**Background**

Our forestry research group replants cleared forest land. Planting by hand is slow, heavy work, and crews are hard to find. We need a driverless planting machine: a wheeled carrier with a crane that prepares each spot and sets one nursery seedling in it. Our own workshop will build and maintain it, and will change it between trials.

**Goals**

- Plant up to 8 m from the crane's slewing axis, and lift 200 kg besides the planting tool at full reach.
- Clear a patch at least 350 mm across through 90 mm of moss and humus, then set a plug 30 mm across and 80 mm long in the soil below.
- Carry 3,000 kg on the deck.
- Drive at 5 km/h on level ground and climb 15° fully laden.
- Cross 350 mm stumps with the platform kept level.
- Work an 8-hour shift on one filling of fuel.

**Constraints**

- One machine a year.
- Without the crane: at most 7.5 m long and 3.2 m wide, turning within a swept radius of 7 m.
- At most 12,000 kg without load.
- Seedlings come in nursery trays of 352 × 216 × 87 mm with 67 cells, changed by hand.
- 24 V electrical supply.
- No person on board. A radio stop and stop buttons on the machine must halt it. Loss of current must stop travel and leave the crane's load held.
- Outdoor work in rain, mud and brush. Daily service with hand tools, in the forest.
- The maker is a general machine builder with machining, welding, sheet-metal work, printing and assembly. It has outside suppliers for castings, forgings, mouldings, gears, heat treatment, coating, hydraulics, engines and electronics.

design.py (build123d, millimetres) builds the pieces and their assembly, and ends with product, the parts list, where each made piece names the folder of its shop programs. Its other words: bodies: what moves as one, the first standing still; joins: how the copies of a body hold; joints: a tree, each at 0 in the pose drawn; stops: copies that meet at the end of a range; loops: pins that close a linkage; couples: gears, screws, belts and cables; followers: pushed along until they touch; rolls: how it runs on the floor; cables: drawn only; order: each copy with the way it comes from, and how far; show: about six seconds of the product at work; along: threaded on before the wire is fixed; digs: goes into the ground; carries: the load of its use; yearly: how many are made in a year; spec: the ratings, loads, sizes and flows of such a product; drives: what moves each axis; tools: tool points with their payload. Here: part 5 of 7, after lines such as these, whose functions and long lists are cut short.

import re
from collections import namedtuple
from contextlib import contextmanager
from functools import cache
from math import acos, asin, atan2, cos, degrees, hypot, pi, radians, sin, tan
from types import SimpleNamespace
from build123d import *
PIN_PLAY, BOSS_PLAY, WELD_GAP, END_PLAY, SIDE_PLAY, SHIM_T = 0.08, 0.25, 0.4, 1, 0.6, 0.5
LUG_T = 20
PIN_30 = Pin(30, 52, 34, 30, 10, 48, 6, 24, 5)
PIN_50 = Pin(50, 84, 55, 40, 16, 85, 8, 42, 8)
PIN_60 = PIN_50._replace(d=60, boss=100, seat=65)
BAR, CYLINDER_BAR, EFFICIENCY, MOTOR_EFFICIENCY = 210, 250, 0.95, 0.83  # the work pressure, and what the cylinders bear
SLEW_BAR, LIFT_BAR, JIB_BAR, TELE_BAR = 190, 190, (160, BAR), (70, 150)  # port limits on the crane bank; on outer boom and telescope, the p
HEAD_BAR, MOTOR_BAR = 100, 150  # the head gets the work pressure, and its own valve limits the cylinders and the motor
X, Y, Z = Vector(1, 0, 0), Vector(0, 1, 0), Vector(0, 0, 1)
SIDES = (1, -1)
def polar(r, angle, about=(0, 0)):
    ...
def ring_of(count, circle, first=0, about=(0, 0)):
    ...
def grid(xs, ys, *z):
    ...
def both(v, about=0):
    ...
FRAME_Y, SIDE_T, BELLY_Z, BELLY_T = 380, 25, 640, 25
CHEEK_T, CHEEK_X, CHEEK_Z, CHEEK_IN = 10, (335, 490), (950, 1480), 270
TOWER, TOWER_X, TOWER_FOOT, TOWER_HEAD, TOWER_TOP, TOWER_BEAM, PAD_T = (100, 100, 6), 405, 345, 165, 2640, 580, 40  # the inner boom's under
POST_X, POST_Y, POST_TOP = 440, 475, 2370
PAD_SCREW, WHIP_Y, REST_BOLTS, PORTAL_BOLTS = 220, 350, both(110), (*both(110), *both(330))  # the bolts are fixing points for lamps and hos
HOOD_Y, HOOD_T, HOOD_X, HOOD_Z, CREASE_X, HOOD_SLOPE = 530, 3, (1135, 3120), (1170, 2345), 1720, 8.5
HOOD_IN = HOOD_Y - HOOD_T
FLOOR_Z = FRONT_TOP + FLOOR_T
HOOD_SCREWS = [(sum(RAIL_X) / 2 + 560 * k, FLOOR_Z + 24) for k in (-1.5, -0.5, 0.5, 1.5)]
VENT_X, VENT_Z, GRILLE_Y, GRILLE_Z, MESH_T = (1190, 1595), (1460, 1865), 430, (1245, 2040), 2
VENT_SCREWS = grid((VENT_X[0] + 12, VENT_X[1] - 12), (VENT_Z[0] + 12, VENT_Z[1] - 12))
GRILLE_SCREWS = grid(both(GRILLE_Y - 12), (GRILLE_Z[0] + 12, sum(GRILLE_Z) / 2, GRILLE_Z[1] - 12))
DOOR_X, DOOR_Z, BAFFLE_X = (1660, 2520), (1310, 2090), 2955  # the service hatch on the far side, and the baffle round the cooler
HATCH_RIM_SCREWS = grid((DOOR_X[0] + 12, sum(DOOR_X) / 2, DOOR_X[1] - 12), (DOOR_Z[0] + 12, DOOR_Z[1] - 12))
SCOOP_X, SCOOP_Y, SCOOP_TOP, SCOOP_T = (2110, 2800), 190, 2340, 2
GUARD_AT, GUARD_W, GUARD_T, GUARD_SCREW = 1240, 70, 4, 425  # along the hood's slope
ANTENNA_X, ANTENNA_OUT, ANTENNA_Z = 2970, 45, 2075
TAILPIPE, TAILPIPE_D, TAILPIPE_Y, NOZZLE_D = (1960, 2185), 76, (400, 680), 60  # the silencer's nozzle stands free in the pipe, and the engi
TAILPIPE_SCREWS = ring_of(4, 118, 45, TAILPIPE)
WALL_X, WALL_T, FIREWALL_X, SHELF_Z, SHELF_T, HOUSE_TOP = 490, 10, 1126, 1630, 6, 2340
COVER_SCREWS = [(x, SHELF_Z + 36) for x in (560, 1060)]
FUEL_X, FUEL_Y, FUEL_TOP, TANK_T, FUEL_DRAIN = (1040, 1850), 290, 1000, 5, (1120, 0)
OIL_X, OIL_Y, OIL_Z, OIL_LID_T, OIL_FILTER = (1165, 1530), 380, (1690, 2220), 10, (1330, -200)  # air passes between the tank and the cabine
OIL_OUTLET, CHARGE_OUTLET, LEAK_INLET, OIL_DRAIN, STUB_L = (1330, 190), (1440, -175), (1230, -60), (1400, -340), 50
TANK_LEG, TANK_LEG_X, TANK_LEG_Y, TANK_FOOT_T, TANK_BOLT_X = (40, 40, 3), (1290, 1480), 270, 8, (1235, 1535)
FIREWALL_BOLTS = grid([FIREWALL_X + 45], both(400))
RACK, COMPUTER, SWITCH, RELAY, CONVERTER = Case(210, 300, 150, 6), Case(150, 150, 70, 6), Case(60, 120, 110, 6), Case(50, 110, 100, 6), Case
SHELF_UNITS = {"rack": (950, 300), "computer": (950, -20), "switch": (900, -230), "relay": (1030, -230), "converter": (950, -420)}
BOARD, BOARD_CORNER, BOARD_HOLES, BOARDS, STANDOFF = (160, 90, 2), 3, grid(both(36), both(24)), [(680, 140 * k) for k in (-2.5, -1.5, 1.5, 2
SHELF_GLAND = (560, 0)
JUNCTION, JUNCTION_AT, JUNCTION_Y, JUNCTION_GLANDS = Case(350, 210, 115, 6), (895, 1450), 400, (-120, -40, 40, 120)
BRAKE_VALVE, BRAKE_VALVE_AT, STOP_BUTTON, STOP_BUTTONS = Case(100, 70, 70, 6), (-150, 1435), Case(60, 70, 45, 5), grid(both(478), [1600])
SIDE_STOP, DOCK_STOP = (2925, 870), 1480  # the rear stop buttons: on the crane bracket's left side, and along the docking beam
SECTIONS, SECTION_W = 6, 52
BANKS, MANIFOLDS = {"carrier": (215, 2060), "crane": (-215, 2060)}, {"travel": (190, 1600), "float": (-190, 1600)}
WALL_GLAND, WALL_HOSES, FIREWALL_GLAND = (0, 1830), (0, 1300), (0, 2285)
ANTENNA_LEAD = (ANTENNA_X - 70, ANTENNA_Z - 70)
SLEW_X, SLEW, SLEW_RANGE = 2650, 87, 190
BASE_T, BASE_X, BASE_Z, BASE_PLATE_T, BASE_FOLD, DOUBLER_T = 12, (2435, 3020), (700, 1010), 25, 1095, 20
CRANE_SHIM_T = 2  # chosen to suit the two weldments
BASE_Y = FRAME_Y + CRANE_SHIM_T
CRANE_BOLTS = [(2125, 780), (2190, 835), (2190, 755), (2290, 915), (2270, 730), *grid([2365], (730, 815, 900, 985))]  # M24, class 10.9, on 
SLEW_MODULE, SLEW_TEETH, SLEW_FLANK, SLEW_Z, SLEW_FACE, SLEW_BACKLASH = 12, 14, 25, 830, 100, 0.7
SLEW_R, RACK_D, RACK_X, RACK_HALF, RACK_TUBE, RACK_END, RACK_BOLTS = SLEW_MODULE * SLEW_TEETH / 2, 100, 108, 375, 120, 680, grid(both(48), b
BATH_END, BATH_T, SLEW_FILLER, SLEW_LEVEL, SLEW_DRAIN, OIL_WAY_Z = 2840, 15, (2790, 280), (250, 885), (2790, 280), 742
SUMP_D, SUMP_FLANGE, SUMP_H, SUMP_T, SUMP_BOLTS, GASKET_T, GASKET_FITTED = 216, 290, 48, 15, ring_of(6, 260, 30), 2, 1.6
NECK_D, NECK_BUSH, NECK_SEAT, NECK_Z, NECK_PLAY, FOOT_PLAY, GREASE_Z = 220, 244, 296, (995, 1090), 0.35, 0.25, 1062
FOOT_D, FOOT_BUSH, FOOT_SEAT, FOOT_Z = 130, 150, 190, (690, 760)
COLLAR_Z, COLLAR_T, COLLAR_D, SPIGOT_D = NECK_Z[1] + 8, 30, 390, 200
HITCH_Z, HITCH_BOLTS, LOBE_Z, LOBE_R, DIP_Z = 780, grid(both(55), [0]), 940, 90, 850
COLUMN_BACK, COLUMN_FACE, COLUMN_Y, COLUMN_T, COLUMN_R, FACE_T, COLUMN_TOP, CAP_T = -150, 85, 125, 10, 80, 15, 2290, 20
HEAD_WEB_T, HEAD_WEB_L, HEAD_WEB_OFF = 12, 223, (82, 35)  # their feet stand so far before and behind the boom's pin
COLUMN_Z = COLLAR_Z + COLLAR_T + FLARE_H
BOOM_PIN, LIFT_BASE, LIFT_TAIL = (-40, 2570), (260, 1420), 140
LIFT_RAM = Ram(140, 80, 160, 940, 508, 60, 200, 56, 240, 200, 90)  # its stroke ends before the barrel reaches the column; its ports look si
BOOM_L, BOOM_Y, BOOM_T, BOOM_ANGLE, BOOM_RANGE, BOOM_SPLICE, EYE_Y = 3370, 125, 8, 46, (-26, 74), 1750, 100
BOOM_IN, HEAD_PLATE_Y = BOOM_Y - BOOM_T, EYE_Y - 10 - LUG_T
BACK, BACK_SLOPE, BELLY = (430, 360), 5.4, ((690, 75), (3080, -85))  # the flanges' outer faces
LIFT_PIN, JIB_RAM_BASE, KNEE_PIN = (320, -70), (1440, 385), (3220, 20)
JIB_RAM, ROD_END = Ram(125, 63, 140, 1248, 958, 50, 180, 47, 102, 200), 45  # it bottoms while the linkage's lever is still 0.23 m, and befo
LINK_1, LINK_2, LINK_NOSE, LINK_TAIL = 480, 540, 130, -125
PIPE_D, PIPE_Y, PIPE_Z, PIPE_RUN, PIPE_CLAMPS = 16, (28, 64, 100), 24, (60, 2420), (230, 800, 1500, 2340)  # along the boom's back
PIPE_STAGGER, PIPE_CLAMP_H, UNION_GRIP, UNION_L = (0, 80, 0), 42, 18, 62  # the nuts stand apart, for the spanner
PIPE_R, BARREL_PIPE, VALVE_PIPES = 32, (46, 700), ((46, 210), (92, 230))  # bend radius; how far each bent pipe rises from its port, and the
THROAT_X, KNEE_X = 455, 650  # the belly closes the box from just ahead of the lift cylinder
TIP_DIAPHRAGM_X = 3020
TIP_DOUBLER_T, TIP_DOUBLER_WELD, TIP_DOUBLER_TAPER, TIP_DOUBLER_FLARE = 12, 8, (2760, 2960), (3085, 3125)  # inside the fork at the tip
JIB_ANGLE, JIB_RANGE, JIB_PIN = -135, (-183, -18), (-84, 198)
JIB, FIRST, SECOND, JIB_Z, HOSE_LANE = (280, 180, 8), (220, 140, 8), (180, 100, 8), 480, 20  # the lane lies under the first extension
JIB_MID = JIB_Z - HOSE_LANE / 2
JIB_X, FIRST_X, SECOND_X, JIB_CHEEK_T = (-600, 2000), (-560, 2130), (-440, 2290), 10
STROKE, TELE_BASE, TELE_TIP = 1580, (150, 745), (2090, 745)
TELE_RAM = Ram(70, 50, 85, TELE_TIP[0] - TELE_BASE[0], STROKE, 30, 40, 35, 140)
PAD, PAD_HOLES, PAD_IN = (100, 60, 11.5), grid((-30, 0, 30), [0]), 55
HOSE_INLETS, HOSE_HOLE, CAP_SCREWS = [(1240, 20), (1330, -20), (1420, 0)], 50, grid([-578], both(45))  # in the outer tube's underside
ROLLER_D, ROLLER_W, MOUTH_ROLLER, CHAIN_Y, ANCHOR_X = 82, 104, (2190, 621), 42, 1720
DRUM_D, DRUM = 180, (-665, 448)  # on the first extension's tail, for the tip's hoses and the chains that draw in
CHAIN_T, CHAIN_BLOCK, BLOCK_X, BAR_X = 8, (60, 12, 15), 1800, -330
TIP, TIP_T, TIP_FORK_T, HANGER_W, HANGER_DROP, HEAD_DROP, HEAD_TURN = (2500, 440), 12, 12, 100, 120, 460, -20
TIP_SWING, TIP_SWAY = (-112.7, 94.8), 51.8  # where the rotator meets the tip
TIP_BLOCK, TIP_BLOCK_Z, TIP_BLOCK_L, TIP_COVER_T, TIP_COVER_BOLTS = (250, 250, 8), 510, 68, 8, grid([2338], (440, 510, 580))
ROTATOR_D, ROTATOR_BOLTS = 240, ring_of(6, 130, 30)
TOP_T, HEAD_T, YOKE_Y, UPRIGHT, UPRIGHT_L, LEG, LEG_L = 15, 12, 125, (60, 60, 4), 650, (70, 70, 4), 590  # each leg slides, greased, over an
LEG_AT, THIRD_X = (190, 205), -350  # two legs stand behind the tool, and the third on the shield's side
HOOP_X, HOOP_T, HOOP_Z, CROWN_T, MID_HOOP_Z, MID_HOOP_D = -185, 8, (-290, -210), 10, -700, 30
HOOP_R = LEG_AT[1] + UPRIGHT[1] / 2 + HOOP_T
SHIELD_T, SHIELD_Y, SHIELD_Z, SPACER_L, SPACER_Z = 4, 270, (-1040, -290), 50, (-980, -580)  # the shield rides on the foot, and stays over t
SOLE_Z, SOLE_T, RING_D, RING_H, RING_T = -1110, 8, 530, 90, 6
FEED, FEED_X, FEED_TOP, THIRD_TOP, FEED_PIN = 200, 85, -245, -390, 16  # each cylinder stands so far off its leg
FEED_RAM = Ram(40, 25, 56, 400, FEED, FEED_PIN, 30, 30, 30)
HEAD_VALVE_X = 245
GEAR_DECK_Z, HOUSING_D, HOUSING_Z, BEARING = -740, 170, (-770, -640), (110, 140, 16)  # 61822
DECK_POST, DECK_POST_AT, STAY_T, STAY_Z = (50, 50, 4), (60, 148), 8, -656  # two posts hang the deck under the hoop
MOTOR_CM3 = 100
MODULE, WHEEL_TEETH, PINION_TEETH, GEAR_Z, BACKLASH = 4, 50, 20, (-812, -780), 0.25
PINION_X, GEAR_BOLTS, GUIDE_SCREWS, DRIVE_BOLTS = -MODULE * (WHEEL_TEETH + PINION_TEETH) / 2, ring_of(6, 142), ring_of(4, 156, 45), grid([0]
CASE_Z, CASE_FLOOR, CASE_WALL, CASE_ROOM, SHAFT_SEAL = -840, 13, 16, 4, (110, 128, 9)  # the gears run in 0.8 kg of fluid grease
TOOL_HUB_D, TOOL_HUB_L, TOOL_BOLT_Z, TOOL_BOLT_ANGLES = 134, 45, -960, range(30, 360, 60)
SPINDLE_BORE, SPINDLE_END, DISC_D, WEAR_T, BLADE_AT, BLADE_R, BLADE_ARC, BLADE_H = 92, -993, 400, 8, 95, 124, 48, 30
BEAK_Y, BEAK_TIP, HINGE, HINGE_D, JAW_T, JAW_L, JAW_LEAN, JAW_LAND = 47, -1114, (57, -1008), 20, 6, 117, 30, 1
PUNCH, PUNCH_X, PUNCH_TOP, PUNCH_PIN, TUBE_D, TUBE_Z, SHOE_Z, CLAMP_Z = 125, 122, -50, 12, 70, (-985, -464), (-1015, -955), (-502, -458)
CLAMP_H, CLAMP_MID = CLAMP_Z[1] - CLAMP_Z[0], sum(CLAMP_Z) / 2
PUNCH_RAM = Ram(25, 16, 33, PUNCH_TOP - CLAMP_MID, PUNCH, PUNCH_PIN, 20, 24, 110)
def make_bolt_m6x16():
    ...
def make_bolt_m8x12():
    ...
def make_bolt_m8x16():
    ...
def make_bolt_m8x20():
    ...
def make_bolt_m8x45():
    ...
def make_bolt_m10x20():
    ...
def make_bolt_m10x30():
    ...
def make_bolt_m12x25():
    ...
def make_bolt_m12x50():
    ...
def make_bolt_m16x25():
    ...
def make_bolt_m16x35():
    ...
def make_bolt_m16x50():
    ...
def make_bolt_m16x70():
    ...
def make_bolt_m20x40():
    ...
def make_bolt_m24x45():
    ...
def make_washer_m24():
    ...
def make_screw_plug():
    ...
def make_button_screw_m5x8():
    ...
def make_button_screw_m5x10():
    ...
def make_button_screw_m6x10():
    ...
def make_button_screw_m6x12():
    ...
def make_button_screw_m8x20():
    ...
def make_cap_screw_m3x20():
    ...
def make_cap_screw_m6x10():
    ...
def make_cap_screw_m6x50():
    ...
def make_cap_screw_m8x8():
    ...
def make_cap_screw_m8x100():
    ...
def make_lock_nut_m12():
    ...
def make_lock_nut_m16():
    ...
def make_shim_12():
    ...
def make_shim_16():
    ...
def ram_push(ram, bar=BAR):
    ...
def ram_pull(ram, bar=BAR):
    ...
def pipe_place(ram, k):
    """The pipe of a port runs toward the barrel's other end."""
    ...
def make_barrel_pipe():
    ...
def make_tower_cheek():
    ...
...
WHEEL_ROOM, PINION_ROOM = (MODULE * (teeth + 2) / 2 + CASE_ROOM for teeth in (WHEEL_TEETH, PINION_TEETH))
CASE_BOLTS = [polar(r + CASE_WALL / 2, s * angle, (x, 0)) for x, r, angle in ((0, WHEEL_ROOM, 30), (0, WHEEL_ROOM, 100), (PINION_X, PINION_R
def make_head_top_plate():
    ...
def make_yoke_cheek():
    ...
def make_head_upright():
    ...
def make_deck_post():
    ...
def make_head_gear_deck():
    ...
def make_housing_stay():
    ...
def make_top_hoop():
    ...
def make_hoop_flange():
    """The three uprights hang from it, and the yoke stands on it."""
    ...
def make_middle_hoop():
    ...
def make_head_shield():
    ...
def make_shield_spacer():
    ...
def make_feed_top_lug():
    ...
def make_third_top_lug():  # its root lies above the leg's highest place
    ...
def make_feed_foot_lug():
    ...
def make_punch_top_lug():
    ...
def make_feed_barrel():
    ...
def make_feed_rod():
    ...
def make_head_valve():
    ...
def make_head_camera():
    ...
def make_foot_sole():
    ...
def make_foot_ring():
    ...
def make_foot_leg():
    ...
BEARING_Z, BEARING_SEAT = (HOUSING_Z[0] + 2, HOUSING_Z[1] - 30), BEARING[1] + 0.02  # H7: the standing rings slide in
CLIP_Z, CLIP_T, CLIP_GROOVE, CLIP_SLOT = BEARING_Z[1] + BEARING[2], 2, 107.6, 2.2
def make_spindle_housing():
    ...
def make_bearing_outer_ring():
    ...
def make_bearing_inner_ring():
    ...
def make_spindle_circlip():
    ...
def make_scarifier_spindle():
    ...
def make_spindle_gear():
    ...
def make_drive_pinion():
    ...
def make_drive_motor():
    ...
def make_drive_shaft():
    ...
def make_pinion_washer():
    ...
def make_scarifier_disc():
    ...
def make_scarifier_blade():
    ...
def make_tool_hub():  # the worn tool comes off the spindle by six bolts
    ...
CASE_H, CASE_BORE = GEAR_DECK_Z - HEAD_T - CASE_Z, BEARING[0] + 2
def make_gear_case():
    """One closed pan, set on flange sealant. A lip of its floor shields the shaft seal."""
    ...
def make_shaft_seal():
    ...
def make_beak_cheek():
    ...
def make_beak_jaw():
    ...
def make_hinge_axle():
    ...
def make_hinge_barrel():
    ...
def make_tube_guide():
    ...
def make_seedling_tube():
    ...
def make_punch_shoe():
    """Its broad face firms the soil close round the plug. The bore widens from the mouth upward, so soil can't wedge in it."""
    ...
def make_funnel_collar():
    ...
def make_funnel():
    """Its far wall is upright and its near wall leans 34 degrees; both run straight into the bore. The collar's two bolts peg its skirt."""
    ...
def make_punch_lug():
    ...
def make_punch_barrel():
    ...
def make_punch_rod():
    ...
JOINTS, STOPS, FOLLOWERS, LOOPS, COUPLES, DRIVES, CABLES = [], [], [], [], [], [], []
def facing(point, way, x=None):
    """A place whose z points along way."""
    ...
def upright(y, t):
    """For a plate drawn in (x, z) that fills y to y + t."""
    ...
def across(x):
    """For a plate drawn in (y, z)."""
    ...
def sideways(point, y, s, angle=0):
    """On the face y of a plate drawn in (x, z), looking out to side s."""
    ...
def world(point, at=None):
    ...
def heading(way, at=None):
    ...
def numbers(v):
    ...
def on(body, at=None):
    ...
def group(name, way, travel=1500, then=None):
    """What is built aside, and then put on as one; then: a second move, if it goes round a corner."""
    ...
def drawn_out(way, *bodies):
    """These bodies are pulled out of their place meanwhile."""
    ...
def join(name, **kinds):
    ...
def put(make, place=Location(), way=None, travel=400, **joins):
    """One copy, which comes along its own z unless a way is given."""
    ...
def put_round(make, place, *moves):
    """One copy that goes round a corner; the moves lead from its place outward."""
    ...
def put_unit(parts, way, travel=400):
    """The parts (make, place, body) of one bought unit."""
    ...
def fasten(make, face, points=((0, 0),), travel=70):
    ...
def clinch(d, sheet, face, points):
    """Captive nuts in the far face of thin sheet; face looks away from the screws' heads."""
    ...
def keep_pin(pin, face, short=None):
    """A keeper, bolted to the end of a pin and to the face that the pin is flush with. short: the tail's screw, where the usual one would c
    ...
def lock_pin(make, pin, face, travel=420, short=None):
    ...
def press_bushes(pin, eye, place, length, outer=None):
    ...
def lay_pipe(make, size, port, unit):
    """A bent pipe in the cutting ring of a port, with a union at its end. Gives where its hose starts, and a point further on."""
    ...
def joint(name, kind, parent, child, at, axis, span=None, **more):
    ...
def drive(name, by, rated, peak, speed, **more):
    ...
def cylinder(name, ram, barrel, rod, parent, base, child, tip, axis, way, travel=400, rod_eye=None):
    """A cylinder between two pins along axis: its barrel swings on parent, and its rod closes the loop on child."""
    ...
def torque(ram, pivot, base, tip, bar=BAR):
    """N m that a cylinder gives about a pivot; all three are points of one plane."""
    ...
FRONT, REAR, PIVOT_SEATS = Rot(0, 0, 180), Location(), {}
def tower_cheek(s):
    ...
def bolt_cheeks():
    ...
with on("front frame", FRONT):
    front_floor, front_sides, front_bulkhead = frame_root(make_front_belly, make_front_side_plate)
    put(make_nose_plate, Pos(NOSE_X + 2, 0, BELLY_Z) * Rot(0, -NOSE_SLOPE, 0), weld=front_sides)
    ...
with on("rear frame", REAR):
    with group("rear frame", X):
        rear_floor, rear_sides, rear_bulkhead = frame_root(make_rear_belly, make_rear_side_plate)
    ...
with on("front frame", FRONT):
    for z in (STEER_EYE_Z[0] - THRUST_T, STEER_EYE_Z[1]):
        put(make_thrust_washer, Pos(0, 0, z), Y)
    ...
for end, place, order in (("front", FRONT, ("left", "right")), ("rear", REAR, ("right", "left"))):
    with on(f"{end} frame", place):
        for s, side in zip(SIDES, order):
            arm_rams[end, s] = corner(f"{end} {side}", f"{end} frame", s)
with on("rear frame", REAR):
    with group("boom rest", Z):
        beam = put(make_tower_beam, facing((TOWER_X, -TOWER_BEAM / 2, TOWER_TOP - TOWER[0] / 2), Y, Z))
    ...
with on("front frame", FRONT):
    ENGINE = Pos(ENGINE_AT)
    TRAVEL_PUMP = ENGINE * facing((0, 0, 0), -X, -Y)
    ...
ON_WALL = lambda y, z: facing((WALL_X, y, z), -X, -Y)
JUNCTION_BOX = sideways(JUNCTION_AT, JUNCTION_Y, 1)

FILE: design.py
with on("front frame", FRONT):
    with group("portal", Z):
        beam = put(make_hood_beam, facing((POST_X, -POST_Y, POST_TOP - TOWER[0] / 2), Y, Z))
        posts = []
        for s in SIDES:
            posts.append(put(make_hood_post, facing((POST_X, s * POST_Y, CHEEK_Z[1]), Z, Y * s), -Z, weld=beam))
            put(make_tower_cheek, tower_cheek(s), -Z, weld=posts[-1])
        wall = put(make_valve_wall, across(WALL_X), weld=posts)
        shelf = put(make_cabinet_shelf, way=X, weld=wall)
        put(make_junction_box_plate, upright(JUNCTION_Y, -SHELF_T), -Z, weld=shelf)
        firewall = put(make_firewall, way=X, weld=shelf)
        bottom = put(make_oil_tank_floor, Pos(0, 0, OIL_Z[0] - TANK_T), X, weld=firewall)
        tank = put(make_oil_tank_shell, Pos(0, 0, OIL_Z[0]), X, weld=bottom)
        tank_back = put(make_oil_tank_back, across(OIL_X[0] - TANK_T), Z, 700, weld=[tank, bottom])
        for make, spot in ((make_suction_stub, OIL_OUTLET), (make_small_stub, CHARGE_OUTLET), (make_small_stub, LEAK_INLET), (make_drain_socket, OIL_DRAIN)):
            put(make, facing((*spot, OIL_Z[0]), -Z), weld=bottom)
        put(make_oil_tank_lid, Pos(0, 0, OIL_Z[1]), weld=[tank, tank_back])
        for s in SIDES:
            legs = [put(make_oil_tank_leg, Pos(x, s * TANK_LEG_Y, FLOOR_Z + TANK_FOOT_T), -Z, weld=bottom) for x in TANK_LEG_X]
            put(make_oil_tank_foot, Pos(0, s * TANK_LEG_Y, FLOOR_Z), -Z, weld=legs)
        put(make_large_grommet, facing((WALL_X, *WALL_GLAND), -X), travel=20, press=wall)
        put(make_large_grommet, Pos(*SHELF_GLAND, SHELF_Z), travel=20, press=shelf)
        put(make_medium_grommet, facing((FIREWALL_X, *FIREWALL_GLAND), -X), travel=20, press=firewall)
    bolt_cheeks()
    fasten(make_bolt_m10x20, Pos(0, 0, FLOOR_Z + TANK_T), FIREWALL_BOLTS)
    for x, y in grid(TANK_BOLT_X, both(TANK_LEG_Y)):
        put_round(make_bolt_m10x20, Pos(x, y, FLOOR_Z + TANK_FOOT_T), Z * 260, Y * 2 * y)
    put(make_return_filter, Pos(*OIL_FILTER, OIL_Z[1] + OIL_LID_T))
    fasten(make_bolt_m8x20, Pos(*OIL_FILTER, OIL_Z[1] + OIL_LID_T + 10), ring_of(4, 140, 45))
    for make, spots, bolts in ((make_valve_bank, BANKS, bank_bolts(SECTIONS)), (make_manifold, MANIFOLDS, MANIFOLD_BOLTS)):
        for spot in spots.values():
            put(make, ON_WALL(*spot), travel=200)
            fasten(make_bolt_m10x30, ON_WALL(*spot) * Pos(0, 0, 20), bolts, 150)
    BANK_PIPES = []
    for k, spot in enumerate(BANKS.values()):
        rows = [[lay_pipe(make, size, ON_WALL(*spot) * Pos(section[j]) * Rot(0, 0, -90), f"Valve bank-{k + 1}") for section in bank_ports(SECTIONS)]
                for j, (make, size) in enumerate(zip((make_inner_valve_pipe, make_outer_valve_pipe), VALVE_PIPES))]
        BANK_PIPES.append(list(zip(*rows)))
    put(make_brake_valve, ON_WALL(*BRAKE_VALVE_AT), travel=150)
    fasten(make_cap_screw_m6x10, ON_WALL(*BRAKE_VALVE_AT) * Pos(0, 0, 4), feet(BRAKE_VALVE), 100)
    for s in SIDES:
        put(make_whip_antenna, Pos(POST_X, s * WHIP_Y, POST_TOP), magnet=beam)
    fasten(make_bolt_m10x20, facing((POST_X - TOWER[1] / 2, 0, POST_TOP - TOWER[0] / 2), -X), grid(PORTAL_BOLTS, [0]))
    put(make_junction_box, JUNCTION_BOX)
    fasten(make_cap_screw_m6x10, JUNCTION_BOX * Pos(0, 0, 4), feet(JUNCTION), 150)
    for make, case, spot in zip((make_control_rack, make_vision_computer, make_network_switch, make_safety_relay, make_converter), (RACK, COMPUTER, SWITCH, RELAY, CONVERTER), SHELF_UNITS.values()):
        put(make, Pos(*spot, SHELF_Z), travel=800)
        fasten(make_cap_screw_m6x10, Pos(*spot, SHELF_Z + 4), feet(case), 200)
    for spot in BOARDS:
        fasten(make_board_spacer, Pos(*spot, SHELF_Z), BOARD_HOLES)
        put(make_valve_driver_board, Pos(*spot, SHELF_Z + STANDOFF), travel=800)
        fasten(make_cap_screw_m3x20, Pos(*spot, SHELF_Z + STANDOFF + BOARD[2]), BOARD_HOLES)
    for x, edge in ((WALL_X + 3, wall), (FIREWALL_X, firewall)):
        put(make_cabinet_seal, across(x), Z, 800, glue=edge)
    put(make_cabinet_cover, way=Z, travel=800)
    for s in SIDES:
        for p in COVER_SCREWS:
            fasten(make_button_screw_m6x10, sideways(p, HOOD_Y, s))

    # the hood
    with group("hood", Z):
        top = put(make_hood_top)
        panels = [put(make, upright(s * HOOD_Y, -s * HOOD_T), Y * s, weld=top) for s, make in zip(SIDES, (make_hood_side_left, make_hood_side_right))]
        nose = put(make_hood_front, across(HOOD_X[1] - HOOD_T), weld=[top, *panels])
        put(make_hood_scoop, Pos(0, 0, SCOOP_TOP), weld=top)
        put(make_cooler_baffle, across(BAFFLE_X), -Z, 1100, weld=panels)
        for s, panel in zip(SIDES, panels):
            put(make_antenna_bracket, Pos(ANTENNA_X, s * HOOD_Y, ANTENNA_Z) * Rot(0, 0, 90 - 90 * s), Y * s, weld=panel)
        for s, panel in zip(SIDES, panels):
            put(make_small_grommet, sideways(ANTENNA_LEAD, HOOD_Y, s), travel=20, press=panel)
            clinch(5, panel, sideways((0, 0), -HOOD_IN, -s), [(x, s * z) for x, z in VENT_SCREWS + (TAILPIPE_SCREWS if s > 0 else HATCH_RIM_SCREWS)])
            put(make_side_vent, upright(s * HOOD_Y, s * MESH_T), Y * s)
            for p in VENT_SCREWS:
                fasten(make_button_screw_m5x8, sideways(p, HOOD_Y + MESH_T, s))
            put(make_antenna, Pos(ANTENNA_X, s * (HOOD_Y + ANTENNA_OUT), ANTENNA_Z), Z, 30)
            put(make_lock_nut_m16, facing((ANTENNA_X, s * (HOOD_Y + ANTENNA_OUT), ANTENNA_Z - 4), -Z), travel=40)
        put(make_service_hatch, upright(-HOOD_Y, -MESH_T), -Y)
        for p in HATCH_RIM_SCREWS:
            fasten(make_button_screw_m5x8, sideways(p, HOOD_Y + MESH_T, -1))
        clinch(5, nose, facing((HOOD_X[1] - HOOD_T, 0, 0), -X, -Y), GRILLE_SCREWS + STOP_SCREWS)
        for spot in STOP_BUTTONS:
            put(make_stop_button, facing((HOOD_X[1], *spot), X, Z))
        fasten(make_button_screw_m5x10, across(HOOD_X[1] + 4), STOP_SCREWS)
        put(make_grille, across(HOOD_X[1]))
        fasten(make_button_screw_m5x8, across(HOOD_X[1] + MESH_T), GRILLE_SCREWS)
        FRONT_CAMERA = HOOD_PLANE * Pos(GUARD_AT, 0, 0)
        for d, points in ((5, feet(STEREO)), (6, grid([0], both(GUARD_SCREW)))):
            clinch(d, top, FRONT_CAMERA * facing((0, 0, -HOOD_T), -Z), points)
        put(make_small_grommet, FRONT_CAMERA * Pos(-70, 0, 0), travel=20, press=top)
        put(make_stereo_camera, FRONT_CAMERA)
        fasten(make_button_screw_m5x10, FRONT_CAMERA * Pos(0, 0, 4), feet(STEREO))
        put(make_camera_guard, FRONT_CAMERA)
        fasten(make_button_screw_m6x12, FRONT_CAMERA * Pos(0, 0, GUARD_T), grid([0], both(GUARD_SCREW)))
    for s in SIDES:
        for p in HOOD_SCREWS:
            fasten(make_button_screw_m6x10, sideways(p, HOOD_Y, s))
    with group("tailpipe", Y, 200):
        put(make_tailpipe_flange, upright(HOOD_Y, HOOD_T), weld=put(make_tailpipe, sideways(TAILPIPE, TAILPIPE_Y[0], 1)))
    for p in TAILPIPE_SCREWS:
        fasten(make_button_screw_m5x8, sideways(p, HOOD_Y + HOOD_T, 1))

# crane bracket
with on("rear frame", REAR):
    with group("crane bracket", X):
        floor = put(make_slew_floor, Pos(0, 0, BASE_Z[0]))
        foot_seat = put(make_foot_seat, Pos(SLEW_X, 0, FOOT_Z[0]), weld=floor)
        web = put(make_slew_web, across(BASE_X[0] + 10), Z, weld=floor)
        top = put(make_slew_top, Pos(0, 0, BASE_Z[1]), weld=web)
        neck_seat = put(make_neck_seat, Pos(SLEW_X, 0, NECK_Z[0]), weld=top)
        sides = [put(make, upright(s * BASE_Y, s * BASE_T), Y * s, weld=[floor, web, top]) for s, make in zip(SIDES, (make_crane_bracket_right, make_crane_bracket_left))]
        for s, side in zip(SIDES, sides):
            for x in both(RACK_X, SLEW_X):
                put(make_slew_doubler, Pos(x, 0, SLEW_Z) * upright(s * BASE_Y, -s * DOUBLER_T), X, 700, weld=[side, floor, top])
        put(make_slew_rear_web, across(BATH_END), weld=[floor, top, *sides])
        put(make_crane_bracket_end, across(BASE_X[1] - DOUBLER_T), weld=[floor, *sides])
        for spot, way in (((*SLEW_FILLER, BASE_Z[1] + BASE_PLATE_T), Z), ((BATH_END + BATH_T, *SLEW_LEVEL), X), ((*SLEW_DRAIN, BASE_Z[0]), -Z)):
            fasten(make_screw_plug, facing(spot, way))
        put(make_foot_bush, Pos(SLEW_X, 0, FOOT_Z[1]), press=foot_seat)
        put(make_neck_bush, Pos(SLEW_X, 0, NECK_Z[1]), press=neck_seat)
        put(make_grease_nipple, facing((SLEW_X + NECK_SEAT / 2, 0, GREASE_Z), X), travel=40)
    for s in SIDES:
        put(make_crane_shim, upright(s * FRAME_Y, s * CRANE_SHIM_T), -Z, 500)
        for k, p in enumerate(CRANE_BOLTS):
            fasten(make_washer_m24, sideways(p, BASE_Y + BASE_T, s))
            fasten(make_bolt_m24x45 if k < 2 else make_black_bolt, sideways(p, BASE_Y + BASE_T + 4, s))
    put(make_hitch, facing((BASE_X[1], 0, HITCH_Z), X))
    fasten(make_bolt_m16x35, facing((BASE_X[1] + 16, 0, HITCH_Z), X), HITCH_BOLTS)
    racks = []
    for s, side in zip(SIDES, ("rear", "front")):
        place = facing((SLEW_X + s * RACK_X, 0, SLEW_Z), Y * s, X * s)
        racks.append(put_unit([(make_slew_barrel, place, "rear frame"), (make_slew_rack, place * Pos(0, 0, SLEW_R * radians(SLEW)), f"{side} rack")], Y * s, 1200))
        fasten(make_bolt_m16x50, place * Pos(0, 0, RACK_FLANGE + 18), RACK_BOLTS, 300)
        joint(f"{side} rack", "slide", "rear frame", f"{side} rack", place.position, Y * s, [round(SLEW_R * radians(a), 1) for a in both(SLEW_RANGE, -SLEW)])
    for s in SIDES:
        put(make_slew_guard, sideways((SLEW_X, SLEW_Z), RACK_END, s, 90 + 90 * s))
        fasten(make_bolt_m16x25, sideways((SLEW_X, SLEW_Z), RACK_END + 8, s), grid(both(RACK_X), [0]))
    side_stop = sideways(SIDE_STOP, BASE_Y + BASE_T, -1)
    put(make_stop_button, side_stop)
    fasten(make_button_screw_m5x10, side_stop * Pos(0, 0, 4), feet(STOP_BUTTON))


def pivoted(point, angle):
    """A link's own coordinates: at a pin of the (x, z) plane, raised by an angle."""
    return Pos(point[0], 0, point[1]) * Rot(0, -angle, 0)


def xz(point, y=0):
    return Vector(point[0], y, point[1])


def meet(a, ra, b, rb):
    """The angle at a of the point that lies ra from a and rb from b, left of the line from a to b."""
    d = hypot(b[0] - a[0], b[1] - a[1])
    return degrees(atan2(b[1] - a[1], b[0] - a[0]) + acos((ra ** 2 + d ** 2 - rb ** 2) / (2 * ra * d)))


def pair(make, y, t, way=None, **joins):
    """A plate on each side, from y outward."""
    return [put(make, upright(s * y, s * t), way or Y * s, **joins) for s in SIDES]


def weld_bosses(make, point, y, plates):
    for s, plate in zip(SIDES, plates):
        put(make, sideways(point, y, s), weld=plate)


def tube_at(x, z=JIB_Z):
    return facing((x, 0, z), X, Z)


def walls(x, section):
    """The four faces of a tube at x, looking out: top, underside and both sides."""
    centre = Vector(x, 0, JIB_MID if section is JIB else JIB_Z)
    return [facing(centre + way * half, way, X) for way, half in ((Z, section[0] / 2), (-Z, section[0] / 2), (Y, section[1] / 2), (-Y, section[1] / 2))]


def tail_pads(section, xs):
    for k, face in enumerate(walls(xs[0] + PAD_IN, section)):
        put(make_tail_shoe if k == 1 and section is FIRST else make_tail_pad, face, press=fasten(make_cap_screw_m8x8, face, PAD_HOLES))


def mouth_pads(section, xs, *inside):
    for k, face in enumerate(walls(xs[1] - PAD_IN, section)):
        lane = HOSE_LANE if k == 1 and section is JIB else 0
        with drawn_out(X * 600, *inside):
            put(make_deep_mouth_pad if lane else make_mouth_pad, face * Pos(0, 0, -section[2] - PAD[2] - lane), X, 300)
        fasten(make_bolt_m8x16, face, PAD_HOLES, 30)


CRANE = Pos(SLEW_X, 0, 0) * Rot(0, 0, SLEW)
BOOM = CRANE * pivoted(BOOM_PIN, BOOM_ANGLE)
OUTER_BOOM = BOOM * pivoted((BOOM_L, 0), JIB_ANGLE)
HANGER = Pos(world(xz(TIP), OUTER_BOOM)) * Rot(0, 0, SLEW)
HEAD = HANGER * Pos(0, 0, -HEAD_DROP) * Rot(0, 0, HEAD_TURN - SLEW)
# the elbow's linkage, in the inner boom's coordinates
HEEL = polar(hypot(*JIB_PIN), JIB_ANGLE + degrees(atan2(JIB_PIN[1], JIB_PIN[0])), (BOOM_L, 0))
OUTER_LINK_ANGLE = meet(KNEE_PIN, LINK_1, HEEL, LINK_2)
KNUCKLE = polar(LINK_1, OUTER_LINK_ANGLE, KNEE_PIN)
FORK_LINK_ANGLE = degrees(atan2(KNUCKLE[1] - HEEL[1], KNUCKLE[0] - HEEL[0]))
ROD_EYE = polar(LINK_2 + LINK_NOSE, FORK_LINK_ANGLE, HEEL)

# column
with on("column", CRANE):
    with group("column", Z):
        spindle = put(make_slew_spindle)
        collar = put(make_column_collar, Pos(0, 0, COLLAR_Z), weld=spindle)
        flare = put(make_column_foot, Pos(0, 0, COLLAR_Z + COLLAR_T), weld=[collar, spindle])
        shell = put(make_column_shell, Pos(0, 0, COLUMN_Z), weld=flare)
        face = put(make_column_face, across(COLUMN_FACE - FACE_T), weld=[flare, spindle, shell])
        cap = put(make_column_cap, Pos(0, 0, COLUMN_TOP), weld=[shell, face])
        plates = pair(make_column_head_plate, HEAD_PLATE_Y, LUG_T, weld=cap)
        eye = put(make_boom_eye, sideways(BOOM_PIN, -EYE_Y, 1, 180), weld=plates)
        for s, off in zip(SIDES, HEAD_WEB_OFF):
            lean = 90 - meet((-off, COLUMN_TOP + CAP_T), HEAD_WEB_L, (0, BOOM_PIN[1]), PIN_60.boss / 2)
            put(make_column_head_web, facing((BOOM_PIN[0] + s * off, 0, COLUMN_TOP + CAP_T), X * s, Y * s) * Rot(-lean, 0, 0), X * s, weld=[cap, eye, *plates])
        pair(make_lift_lug, LIFT_RAM.eye / 2 + END_PLAY, LUG_T, X, weld=face)
        press_bushes(PIN_60, eye, sideways(BOOM_PIN, -EYE_Y, 1, 180), 2 * EYE_Y)
    put(make_spindle_washer, facing((0, 0, FOOT_Z[0] - 1), -Z))
    fasten(make_bolt_m20x40, facing((0, 0, FOOT_Z[0] - 13), -Z))
    with on("rear frame", REAR):
        under = facing((SLEW_X, 0, BASE_Z[0]), -Z)
        put(make_sump_gasket, under, travel=80)
        put(make_slew_sump, under * Pos(0, 0, GASKET_FITTED), travel=80)
        fasten(make_bolt_m10x30, under * Pos(0, 0, GASKET_FITTED + SUMP_T), SUMP_BOLTS)
    joint("slew", "hinge", "rear frame", "column", (0, 0, NECK_Z[0] + 50), Z, both(SLEW_RANGE, -SLEW))
    COUPLES += [{"follows": f"{side} rack", "drive": "slew", "ratio": round(SLEW_R * radians(1), 5), "between": [rack[1], spindle]} for side, rack in zip(("rear", "front"), racks)]
    slew_torque = 2 * SLEW_BAR / 10 * pi / 4 * RACK_D ** 2 * SLEW_R / 1000 * 0.9
    drive("slew", racks[0], slew_torque, 1.15 * slew_torque, 25, brake=True)  # both racks drive, and one is named

# inner boom
with on("inner boom", BOOM):
    with group("inner boom", X, 600):
        under = put(make_boom_belly_flange, pivoted(BELLY[0], -BELLY_SLOPE))
        roots, tips = pair(make_boom_root_side, BOOM_IN, BOOM_T, weld=under), pair(make_boom_tip_side, BOOM_IN, BOOM_T, weld=under)
        for root, tip in zip(roots, tips):
            join(tip, weld=root)
        put(make_boom_throat_flange, way=-X - Z, travel=600, weld=[under, *roots])
        put(make_boom_diaphragm, across(BELLY[0][0] - 20), Z, weld=roots)
        put(make_boom_root_diaphragm, across(THROAT_X), Z, 600, weld=roots)
        flange_1 = put(make_boom_root_flange, BACK_PLANE, weld=roots)
        doublers = [put(make_boom_tip_doubler, upright(s * BOOM_IN, -s * TIP_DOUBLER_T), Z, weld=[under, tip]) for s, tip in zip(SIDES, tips)]
        end = put(make_boom_tip_diaphragm, across(TIP_DIAPHRAGM_X), Z, weld=[under, *doublers])
        put(make_boom_tip_flange, BACK_PLANE * Pos(0, 0, -BOOM_T), weld=[flange_1, end, *tips])
        weld_bosses(make_boom_boss, (0, 0), EYE_Y + END_PLAY, roots)
        weld_bosses(make_boom_boss, (BOOM_L, 0), EYE_Y + END_PLAY, zip(tips, doublers))
        weld_bosses(make_boom_boss, LIFT_PIN, LIFT_RAM.base / 2 + END_PLAY, roots)
        weld_bosses(make_boom_cylinder_boss, JIB_RAM_BASE, JIB_RAM.base / 2 + END_PLAY, roots)
        knee = sideways(KNEE_PIN, END_PLAY - LINK_Y, 1, 240)
        press_bushes(PIN_50, put(make_link_eye, knee, weld=tips + doublers), knee, 2 * (LINK_Y - END_PLAY))
        for s in SIDES:
            clamps = [put(make_pipe_clamp, BACK_PLANE * Pos(x, s * PIPE_Y[1], 0), travel=60) for x in PIPE_CLAMPS]
            for y, shift in zip(PIPE_Y, PIPE_STAGGER):
                pipe = put(make_boom_pipe, BACK_PLANE * facing((PIPE_RUN[1] + shift, s * y, PIPE_Z), -X), travel=2400, clamp=clamps)
                for x, way in zip(PIPE_RUN, (-X, X)):
                    put(make_pipe_union, BACK_PLANE * facing((x + shift, s * y, PIPE_Z), way), travel=25, crimp=pipe)
        fasten(make_cap_screw_m6x50, BACK_PLANE * Pos(0, 0, PIPE_CLAMP_H), clamp_screws(0, BACK_END), 60)
    lock_pin(make_boom_pin, PIN_60, sideways((0, 0), BOOM_Y, -1, BOOM_TAILS["root"]))
    joint("inner boom", "hinge", "column", "inner boom", (0, 0, 0), -Y, [a - BOOM_ANGLE for a in BOOM_RANGE])
with on("column", CRANE):
    lift_top = world(xz(LIFT_PIN), pivoted(BOOM_PIN, BOOM_ANGLE))
    lift = cylinder("lift", LIFT_RAM, make_lift_barrel, make_lift_rod, "inner boom", lift_top, "column", xz(LIFT_BASE), Y, X)
    lock_pin(make_lift_pin, PIN_60, sideways(LIFT_BASE, LIFT_RAM.eye / 2 + END_PLAY + LUG_T, -1, LIFT_TAIL))
    lift_torque = torque(LIFT_RAM, BOOM_PIN, LIFT_BASE, Vector(BOOM_PIN) + Vector(LIFT_PIN), LIFT_BAR)  # with the boom level, where most is asked of it
    drive("inner boom", lift.parts, lift_torque, 1.15 * lift_torque, 20, brake=True)
with on("inner boom", BOOM):
    lock_pin(make_boom_pin, PIN_60, sideways(LIFT_PIN, BOOM_Y, -1, BOOM_TAILS["lift"]))

# outer boom with its telescope
with on("outer boom", OUTER_BOOM), group("outer boom", heading(X, pivoted((0, 0), -JIB_ANGLE)), 600):
    tube = put(make_outer_boom_tube, tube_at(JIB_X[0], JIB_MID))
    cheeks = pair(make_outer_boom_cheek, JIB[1] / 2, JIB_CHEEK_T, weld=tube)
    put(make_boom_band, across(DUCT_END + 5), -Z, weld=tube)
    stop = put(make_boom_stop, across(STOP_X[0]), -Z, weld=tube)
    ends = [put(make_middle_collar_end, across(x), -Z, weld=tube) for x in (SADDLE_X[0], SADDLE_X[1] - CHANNEL_T)]
    half = put(make_middle_collar_half, across(SADDLE_X[0] + CHANNEL_T), Y - Z, weld=ends)
    put(make_middle_collar_half, facing((SADDLE_X[1] - CHANNEL_T, 0, 0), -X, -Y), -Y - Z, weld=[half, *ends])
    put(make_hose_duct, across(SADDLE_X[1]), -Z, weld=[tube, ends[1]])
    put(make_boom_stop_plate, upright(10 - JIB[1] / 2, JIB[1] - 20), -Z, weld=stop)
    put(make_chain_anchor, across(ANCHOR_X), Z, weld=tube)
    for s in SIDES:
        put(make_chain_block, Pos(BLOCK_X, s * CHAIN_Y, JIB_UNDER + JIB[2] + CHAIN_BLOCK[2] / 2) * upright(-CHAIN_BLOCK[1] / 2, CHAIN_BLOCK[1]), X, weld=tube)
    weld_bosses(make_heel_boss, JIB_PIN, HEEL_Y + END_PLAY, cheeks)
    weld_bosses(make_telescope_base_boss, TELE_BASE, TELE_RAM.eye / 2 + END_PLAY, cheeks)
    press_bushes(PIN_60, put(make_boom_eye, sideways((0, 0), -EYE_Y, 1, 200), weld=cheeks), sideways((0, 0), -EYE_Y, 1, 200), 2 * EYE_Y)
    with on("first extension"), group("first extension", X, 2800):
        first = put(make_first_extension, tube_at(FIRST_X[0]))
        plates = pair(make_collar_plate, FIRST[1] / 2, JIB_CHEEK_T, weld=first)
        weld_bosses(make_telescope_rod_boss, TELE_TIP, TELE_RAM.eye / 2 + END_PLAY, plates)
        weld_bosses(make_roller_boss, MOUTH_ROLLER, ROLLER_W / 2, plates)
        pair(make_tail_roller_ear, FIRST[1] / 2 - FIRST[2], -JIB_CHEEK_T, -X, weld=first)
        put(make_hose_drum, sideways(DRUM, SIDE_PLAY - ROLLER_W / 2, 1), -X)
        lock_pin(make_tail_roller_pin, PIN_30, sideways(DRUM, FIRST[1] / 2 - FIRST[2], -1), short=make_button_screw_m6x12)
        tail_pads(FIRST, FIRST_X)
        with on("second extension"), group("second extension", X, 2800):
            second = put(make_second_extension, tube_at(SECOND_X[0]))
            end = put(make_tip_plate, across(SECOND_X[1]), weld=second)
            put(make_tip_block, tube_at(TIP_BLOCK_X, TIP_BLOCK_Z), weld=end)
            pair(make_tip_fork_plate, HANGER_W / 2 + END_PLAY, TIP_FORK_T, X, weld=end)
            put(make_chain_bar, Pos(BAR_X, 0, JIB_Z + SECOND[0] / 2), weld=second)
            for s in SIDES:
                put(make_chain_lug, upright(s * SECOND[1] / 2, -s * CHAIN_BLOCK[1]), -X, weld=second)
            tail_pads(SECOND, SECOND_X)
        mouth_pads(FIRST, FIRST_X, "second extension")
        put(make_chain_roller, sideways(MOUTH_ROLLER, SIDE_PLAY - ROLLER_W / 2, 1), X + Z)
        lock_pin(make_collar_pin, PIN_30, sideways(MOUTH_ROLLER, COLLAR_Y, -1, 270))
    mouth_pads(JIB, JIB_X, "first extension", "second extension")
    put(make_tail_cap, upright(-CAP_W / 2, CAP_W), -X)
    fasten(make_bolt_m8x12, facing((0, 0, JIB_UNDER - CAP_SHEET), -Z), CAP_SCREWS)
    place = Pos(xz(TELE_BASE))
    telescope = put_unit([(make_telescope_barrel, place, "outer boom"), (make_telescope_rod, place, "first extension")], Z)
    TELE_PIPES = [lay_pipe(make_barrel_pipe, BARREL_PIPE, place * pipe_place(TELE_RAM, k), telescope[0]) for k in (0, 1)]
    lock_pin(make_telescope_base_pin, PIN_30, sideways(TELE_BASE, JIB_Y, -1, 235))
    with on("first extension"):
        lock_pin(make_collar_pin, PIN_30, sideways(TELE_TIP, COLLAR_Y, -1, 270))
    joint("telescope", "slide", "outer boom", "first extension", (JIB_X[1], 0, JIB_Z), X, (0, STROKE))
    joint("second stage", "slide", "first extension", "second extension", (FIRST_X[1], 0, JIB_Z), X, (0, STROKE))
    COUPLES.append({"follows": "second stage", "drive": "telescope", "ratio": 1, "between": [second, first], "cable": True})
    tele_force = min(ram_push(TELE_RAM, TELE_BAR[0]), ram_pull(TELE_RAM, TELE_BAR[1]))  # the piston side's limit is half of what would buckle the long rod
    drive("telescope", telescope, tele_force, 1.15 * tele_force, 350, brake=True)

# the elbow
with on("inner boom", BOOM):
    lock_pin(make_boom_pin, PIN_60, sideways((BOOM_L, 0), BOOM_Y, -1, BOOM_TAILS["elbow"]))
    joint("outer boom", "hinge", "inner boom", "outer boom", (BOOM_L, 0, 0), -Y, [a - JIB_ANGLE for a in JIB_RANGE])
    with on("fork link", BOOM * pivoted(HEEL, FORK_LINK_ANGLE)), group("fork link", X):
        heel, knuckle = sideways((0, 0), -HEEL_Y, 1, 90), sideways((LINK_2, 0), END_PLAY - LINK_Y, 1, 270)
        eye = put(make_fork_link_eye, heel)
        plates = pair(make_fork_link_plate, FORK_Y, LUG_T, weld=eye)
        knuckle_eye = put(make_link_eye, knuckle, weld=plates)
        pair(make_fork_link_nose, NOSE_Y, LUG_T, weld=knuckle_eye)
        press_bushes(PIN_50, knuckle_eye, knuckle, 2 * (LINK_Y - END_PLAY))
        press_bushes(PIN_50, eye, heel, 2 * HEEL_Y)
    with on("outer boom", OUTER_BOOM):
        lock_pin(make_heel_pin, PIN_50, sideways(JIB_PIN, JIB_Y, -1, 110))
    with on("outer links", BOOM * pivoted(KNEE_PIN, OUTER_LINK_ANGLE)):
        pair(make_outer_link, LINK_Y, LUG_T)
        for x, tail in ((0, 0), (LINK_1, 180)):
            lock_pin(make_link_pin, PIN_50, sideways((x, 0), LINK_Y + LUG_T, -1, tail))
            keep_pin(PIN_50, sideways((x, 0), LINK_Y + LUG_T, 1, tail))
    joint("outer links", "hinge", "inner boom", "outer links", xz(KNEE_PIN), -Y)
    joint("fork link", "hinge", "outer boom", "fork link", xz(HEEL), -Y)
    LOOPS.append({"between": ["outer links", "fork link"], "at": numbers(world(xz(KNUCKLE))), "axis": numbers(heading(Y))})
    reach = cylinder("outer boom", JIB_RAM, make_boom_barrel, make_boom_rod, "inner boom", xz(JIB_RAM_BASE), "fork link", xz(ROD_EYE), Y, Z, rod_eye=make_boom_rod_eye)
    with on(reach.body):
        REACH_PIPE = lay_pipe(make_barrel_pipe, BARREL_PIPE, reach.place * pipe_place(JIB_RAM, 1), reach.parts[0])
    lock_pin(make_boom_cylinder_pin, PIN_50, sideways(JIB_RAM_BASE, BOOM_Y, -1, BOOM_TAILS["cylinder"]))
    with on("fork link", BOOM * pivoted(HEEL, FORK_LINK_ANGLE)):
        lock_pin(make_rod_eye_pin, PIN_50, sideways((LINK_2 + LINK_NOSE, 0), NOSE_Y + LUG_T, -1, LINK_TAIL))
    reach_torque = min(ram_push(JIB_RAM, JIB_BAR[0]), ram_pull(JIB_RAM, JIB_BAR[1])) * 0.265  # the linkage's lever over the working range; it falls to 0.23 m at the outer stop
    drive("outer boom", reach.parts, reach_torque, 1.15 * reach_torque, 25, brake=True)

# hanger and rotator
with on("hanger", HANGER):
    put(make_hanger, way=-Z)
    with on("second extension", OUTER_BOOM):
        lock_pin(make_tip_pin, PIN_30, sideways(TIP, ROTATOR_EAR, -1, 150))
    joint("tip swing", "hinge", "second extension", "hanger", (0, 0, 0), -Y, TIP_SWING, holds_by="load")  # the head's own weight keeps both tip joints plumb
    with on("rotator"):
        rotator = put_unit([(make_rotator_housing, Location(), "rotator"), (make_rotator_shaft, Rot(0, 0, HEAD_TURN - SLEW), "head")], -Z)
        lock_pin(make_tip_pin, PIN_30, facing((ROTATOR_EAR, 0, -HANGER_DROP), X, ROTATOR_TAIL_WAY))
    with on("second extension", OUTER_BOOM):
        for s in SIDES:
            put(make_tip_cover, upright(s * TIP_BLOCK[1] / 2, s * TIP_COVER_T), Y * s, 100)
            for p in TIP_COVER_BOLTS:
                fasten(make_bolt_m10x20, sideways(p, TIP_BLOCK[1] / 2 + TIP_COVER_T, s))
    joint("tip sway", "hinge", "hanger", "rotator", (0, 0, -HANGER_DROP), X, both(TIP_SWAY), holds_by="load")
    for name, span, others in (("tip swing", TIP_SWING, ("Tip plate-1", "Tip block-1")), ("tip sway", both(TIP_SWAY), ("Tip cover-2", "Tip cover-1"))):
        STOPS += [{"joint": name, "at": at, "between": [rotator[0], other]} for at, other in zip(span, others)]
    joint("rotator", "hinge", "rotator", "head", (0, 0, -350), Z)
    drive("rotator", rotator, 1500, 1700, 120, brake=True)


def clevis_bolt(ram, point, y=0, s=-1):
    """A bolt that clamps a cylinder's eye between two plates, shimmed to suit. These cylinders lie along their slides and don't swing."""
    for k in SIDES:
        put(make_shim_16 if ram.pin == 16 else make_shim_12, sideways(point, k * y + ram.eye / 2, k), X, 60)
    half, (bolt, nut) = ram.eye / 2 + SHIM_T + ram.pin / 2, ((make_bolt_m16x70, make_lock_nut_m16) if ram.pin == 16 else (make_bolt_m12x50, make_lock_nut_m12))
    put(bolt, sideways(point, s * y + half, s), travel=75)
    put(nut, sideways(point, -s * y + half, -s), travel=25)


def clevis(make, ram, y, way, weld):
    for k in SIDES:
        put(make, upright(y + k * (ram.eye / 2 + SHIM_T), k * ram.pin / 2), way, 60, weld=weld)


# planting head
HEAD_VALVE = Pos(HEAD_VALVE_X, 0, 0) * Rot(0, 0, 90)
DRIVE_MOTOR, FEED_PLACE, BOLT_SIDES = Pos(PINION_X, 0, GEAR_DECK_Z), facing((FEED_X, 0, 0), X, -Z), (1, -1, -1)
with on("head", HEAD):
    with group("head", -Z, 300):
        top = put(make_head_top_plate, Pos(0, 0, -TOP_T))
        clevis(make_punch_top_lug, PUNCH_RAM, 0, -Z, top)
        crown = put(make_hoop_flange, Pos(0, 0, HOOP_Z[1]), -Z, weld=pair(make_yoke_cheek, YOKE_Y, HEAD_T, weld=top))
        uprights = [put(make_head_upright, facing((x, y, HOOP_Z[1]), -Z), weld=crown) for x, y, _ in LEGS]
        for leg, post, make in zip(LEGS, uprights, (make_feed_top_lug, make_feed_top_lug, make_third_top_lug)):
            with on("head", HEAD * Pos(*leg)):
                clevis(make, FEED_RAM, 0, -Z, post)
        hoop = put(make_top_hoop, Pos(0, 0, HOOP_Z[0]), -X, 700, weld=[crown, *uprights[:2]])
        posts = [put(make_deck_post, facing((DECK_POST_AT[0], s * DECK_POST_AT[1], HOOP_Z[1]), -Z), weld=crown) for s in SIDES]
        deck = put(make_head_gear_deck, Pos(0, 0, GEAR_DECK_Z - HEAD_T), -Z, weld=posts)
        housing = put(make_spindle_housing, way=-Z, weld=deck)
        join(put_round(make_housing_stay, Pos(0, 0, STAY_Z), Z * 40, X * 500), weld=[housing, *posts])
        bearing = lambda z: put_unit([(make_bearing_outer_ring, Pos(0, 0, z), "head"), (make_bearing_inner_ring, Pos(0, 0, z), "scarifier")], Z, 150)  # pressed on by its inner ring
        with on("scarifier"):
            with group("scarifier", -Z, 400):
                shaft = put(make_scarifier_spindle)
                gear = put(make_spindle_gear, Pos(0, 0, GEAR_Z[0]))
                fasten(make_bolt_m8x45, Pos(0, 0, GEAR_Z[1]), GEAR_BOLTS)
                rings = [bearing(BEARING_Z[0])]
            rings.append(bearing(BEARING_Z[1]))
            put(make_spindle_circlip, Pos(0, 0, CLIP_Z), travel=60, snap=shaft)
        for _, inner in rings:
            join(inner, press=shaft)
        phase = Rot(0, 0, 180 / PINION_TEETH)
        motor = put_unit([(make_drive_motor, DRIVE_MOTOR, "head"), (make_drive_shaft, DRIVE_MOTOR * phase, "drive shaft")], Z, 100)
        for x, y in DRIVE_BOLTS:
            put_round(make_bolt_m12x25, DRIVE_MOTOR * Pos(x, y, 14), Z * 35, Y * y, Z * 900)
        with on("drive shaft"):
            pinion = put(make_drive_pinion, Pos(PINION_X, 0, GEAR_Z[0]) * phase, -Z, 60)
            put(make_pinion_washer, facing((PINION_X, 0, GEAR_Z[0]), -Z), travel=30)
            fasten(make_bolt_m8x16, facing((PINION_X, 0, GEAR_Z[0] - 4), -Z))
        with group("gear case", -Z, 400):
            case = put(make_gear_case, Pos(0, 0, CASE_Z))
            put(make_shaft_seal, Pos(0, 0, CASE_Z + CASE_FLOOR - SHAFT_SEAL[2]), travel=120, press=case)
            put(make_grease_nipple, facing((WHEEL_ROOM + CASE_WALL, 0, CASE_Z + CASE_H / 2), X), travel=20)
        fasten(make_cap_screw_m8x100, Pos(0, 0, CASE_Z) * Rot(180, 0, 0), CASE_BOLTS, 300)
        put(make_tube_guide, Pos(0, 0, HOUSING_Z[1]), travel=150)
        fasten(make_bolt_m6x16, Pos(0, 0, HOUSING_Z[1] + 8), GUIDE_SCREWS)
        with on("punch"):
            with group("seedling tube", -Z, 800):
                tube = put(make_seedling_tube, Pos(0, 0, TUBE_Z[0]))
                put(make_punch_shoe, Pos(0, 0, SHOE_Z[0]), -Z, weld=tube)
            with group("funnel", Z, 45, X * 700):
                collar = put(make_funnel_collar, Pos(0, 0, CLAMP_Z[0]))
                clevis(make_punch_lug, PUNCH_RAM, 0, X, collar)
                put(make_funnel, Pos(0, 0, CLAMP_Z[1]), travel=60)
            for s in SIDES:
                fasten(make_bolt_m8x16, sideways((0, CLAMP_MID), TUBE_D / 2 + 16, s))
        PUNCH_PLACE = facing((PUNCH_X, 0, PUNCH_TOP), X, -Z)
        punch = put_unit([(make_punch_barrel, PUNCH_PLACE, "head"), (make_punch_rod, PUNCH_PLACE, "punch")], X)
        clevis_bolt(PUNCH_RAM, (PUNCH_X, PUNCH_TOP))
        with on("punch"):
            clevis_bolt(PUNCH_RAM, (PUNCH_X, PUNCH_TOP - PUNCH_RAM.closed))
        with on("foot"), group("foot", -Z, 1000):
            sole = put(make_foot_sole, Pos(0, 0, SOLE_Z - SOLE_T))
            legs = [put(make_foot_leg, Pos(x, y, SOLE_Z), weld=sole) for x, y, _ in LEGS]
            put(make_foot_ring, Pos(RING_X, 0, SOLE_Z), travel=650, weld=sole)
            rail = put(make_middle_hoop, Pos(LEG_AT[0] - LEG_FACE, 0, MID_HOOP_Z), -X, weld=legs[:2])
            spacers = [put(make_shield_spacer, facing((THIRD_X - LEG_FACE, 0, z), -X), weld=legs[2]) for z in SPACER_Z]
            put(make_head_shield, across(SHIELD_X), -X, weld=[rail, *spacers])
            feeds = []
            for leg, tube_of_leg, s in zip(LEGS, legs, BOLT_SIDES):
                with on("foot", HEAD * Pos(*leg)):
                    clevis(make_feed_foot_lug, FEED_RAM, 0, X, tube_of_leg)
                    feeds.append(put_unit([(make_feed_barrel, FEED_PLACE, "head"), (make_feed_rod, FEED_PLACE * Pos(FEED, 0, 0), "foot")], X))
                    clevis_bolt(FEED_RAM, (FEED_X, FEED_END), 0, s)
        for leg, s in zip(LEGS, BOLT_SIDES):
            with on("head", HEAD * Pos(*leg)):
                clevis_bolt(FEED_RAM, (FEED_X, 0), 0, s)
        with on("scarifier"):
            with group("tool", -Z, 300):
                disc = put(make_scarifier_disc, Pos(0, 0, SPINDLE_END))
                put(make_tool_hub, weld=disc)
                for k in range(2):
                    put(make_scarifier_blade, Rot(0, 0, 180 * k) * Pos(BLADE_AT, BLADE_R + 3, SPINDLE_END) * Rot(0, 0, -90), -Z, weld=disc)
                pair(make_beak_cheek, BEAK_Y, WEAR_T, -Z, weld=disc)
            TOOL_BOLTS = [name for angle in TOOL_BOLT_ANGLES for name in fasten(make_bolt_m8x20, Rot(0, 0, angle) * facing((TOOL_HUB_D / 2, 0, TOOL_BOLT_Z), X), travel=40)]
        for k in (1, 2):
            with on("scarifier", HEAD * Rot(0, 0, 180 * k)):
                place = facing(xz(HINGE), -Y, xz(polar(1, -90 - JAW_LEAN)))
                with on(f"beak jaw {k}"), group(f"beak jaw {k}", -Z, 200):
                    axle, barrel = put_unit([(make_hinge_axle, place, "scarifier"), (make_hinge_barrel, place, f"beak jaw {k}")], X)
                    jaw = put(make_beak_jaw, place * facing((0, JAW_T / 2, 0), -Y, X), heading(X, place), weld=barrel)
                for s in SIDES:
                    fasten(make_button_screw_m8x20, sideways(HINGE, BEAK_Y + WEAR_T, s))
                joint(f"beak jaw {k}", "hinge", "scarifier", f"beak jaw {k}", xz(HINGE), -Y, (0, JAW_LEAN))
                STOPS += [{"joint": f"beak jaw {k}", "at": at, "between": [barrel, axle]} for at in (0, JAW_LEAN)]
                FOLLOWERS.append({"joint": f"beak jaw {k}", "between": [jaw, "Punch shoe-1"], "toward": -1})
        put(make_head_valve, HEAD_VALVE)
        fasten(make_bolt_m10x30, HEAD_VALVE * Pos(0, 0, 20), bank_bolts(3))
    fasten(make_bolt_m16x35, facing((0, 0, -TOP_T), -Z), ROTATOR_BOLTS, 40)
    HEAD_CAMERA = facing((LEG_AT[0] - 20, HOOP_R, sum(HOOP_Z) / 2), Y, -X)
    put(make_head_camera, HEAD_CAMERA, magnet=hoop)
    joint("feed", "slide", "head", "foot", (0, 0, MID_HOOP_Z), Z, (0, FEED))
    joint("scarifier", "hinge", "head", "scarifier", (0, 0, GEAR_DECK_Z), Z)
    joint("drive shaft", "hinge", "head", "drive shaft", (PINION_X, 0, GEAR_DECK_Z), Z)
    joint("punch", "slide", "head", "punch", (0, 0, HOUSING_Z[1]), -Z, (0, PUNCH))
    COUPLES.append({"follows": "drive shaft", "drive": "scarifier", "ratio": -WHEEL_TEETH / PINION_TEETH, "between": [pinion, gear]})
    feed_force = len(LEGS) * ram_push(FEED_RAM, HEAD_BAR)  # the foot carries what the crane doesn't; the tool bores under the head's weight and a push of 4 kN at most
    drive("feed", feeds[0], feed_force, 1.15 * feed_force, 150)  # all three cylinders drive, and one is named
    tool_torque = MOTOR_EFFICIENCY * MOTOR_BAR * MOTOR_CM3 / (20 * pi) * WHEEL_TEETH / PINION_TEETH  # at 38 l/min, hoses and valves take 45 of the other 60 bar
    drive("scarifier", motor, tool_torque, 1.05 * tool_torque, 900)
    drive("punch", punch, ram_push(PUNCH_RAM, HEAD_BAR), 1.15 * ram_push(PUNCH_RAM, HEAD_BAR), 200)
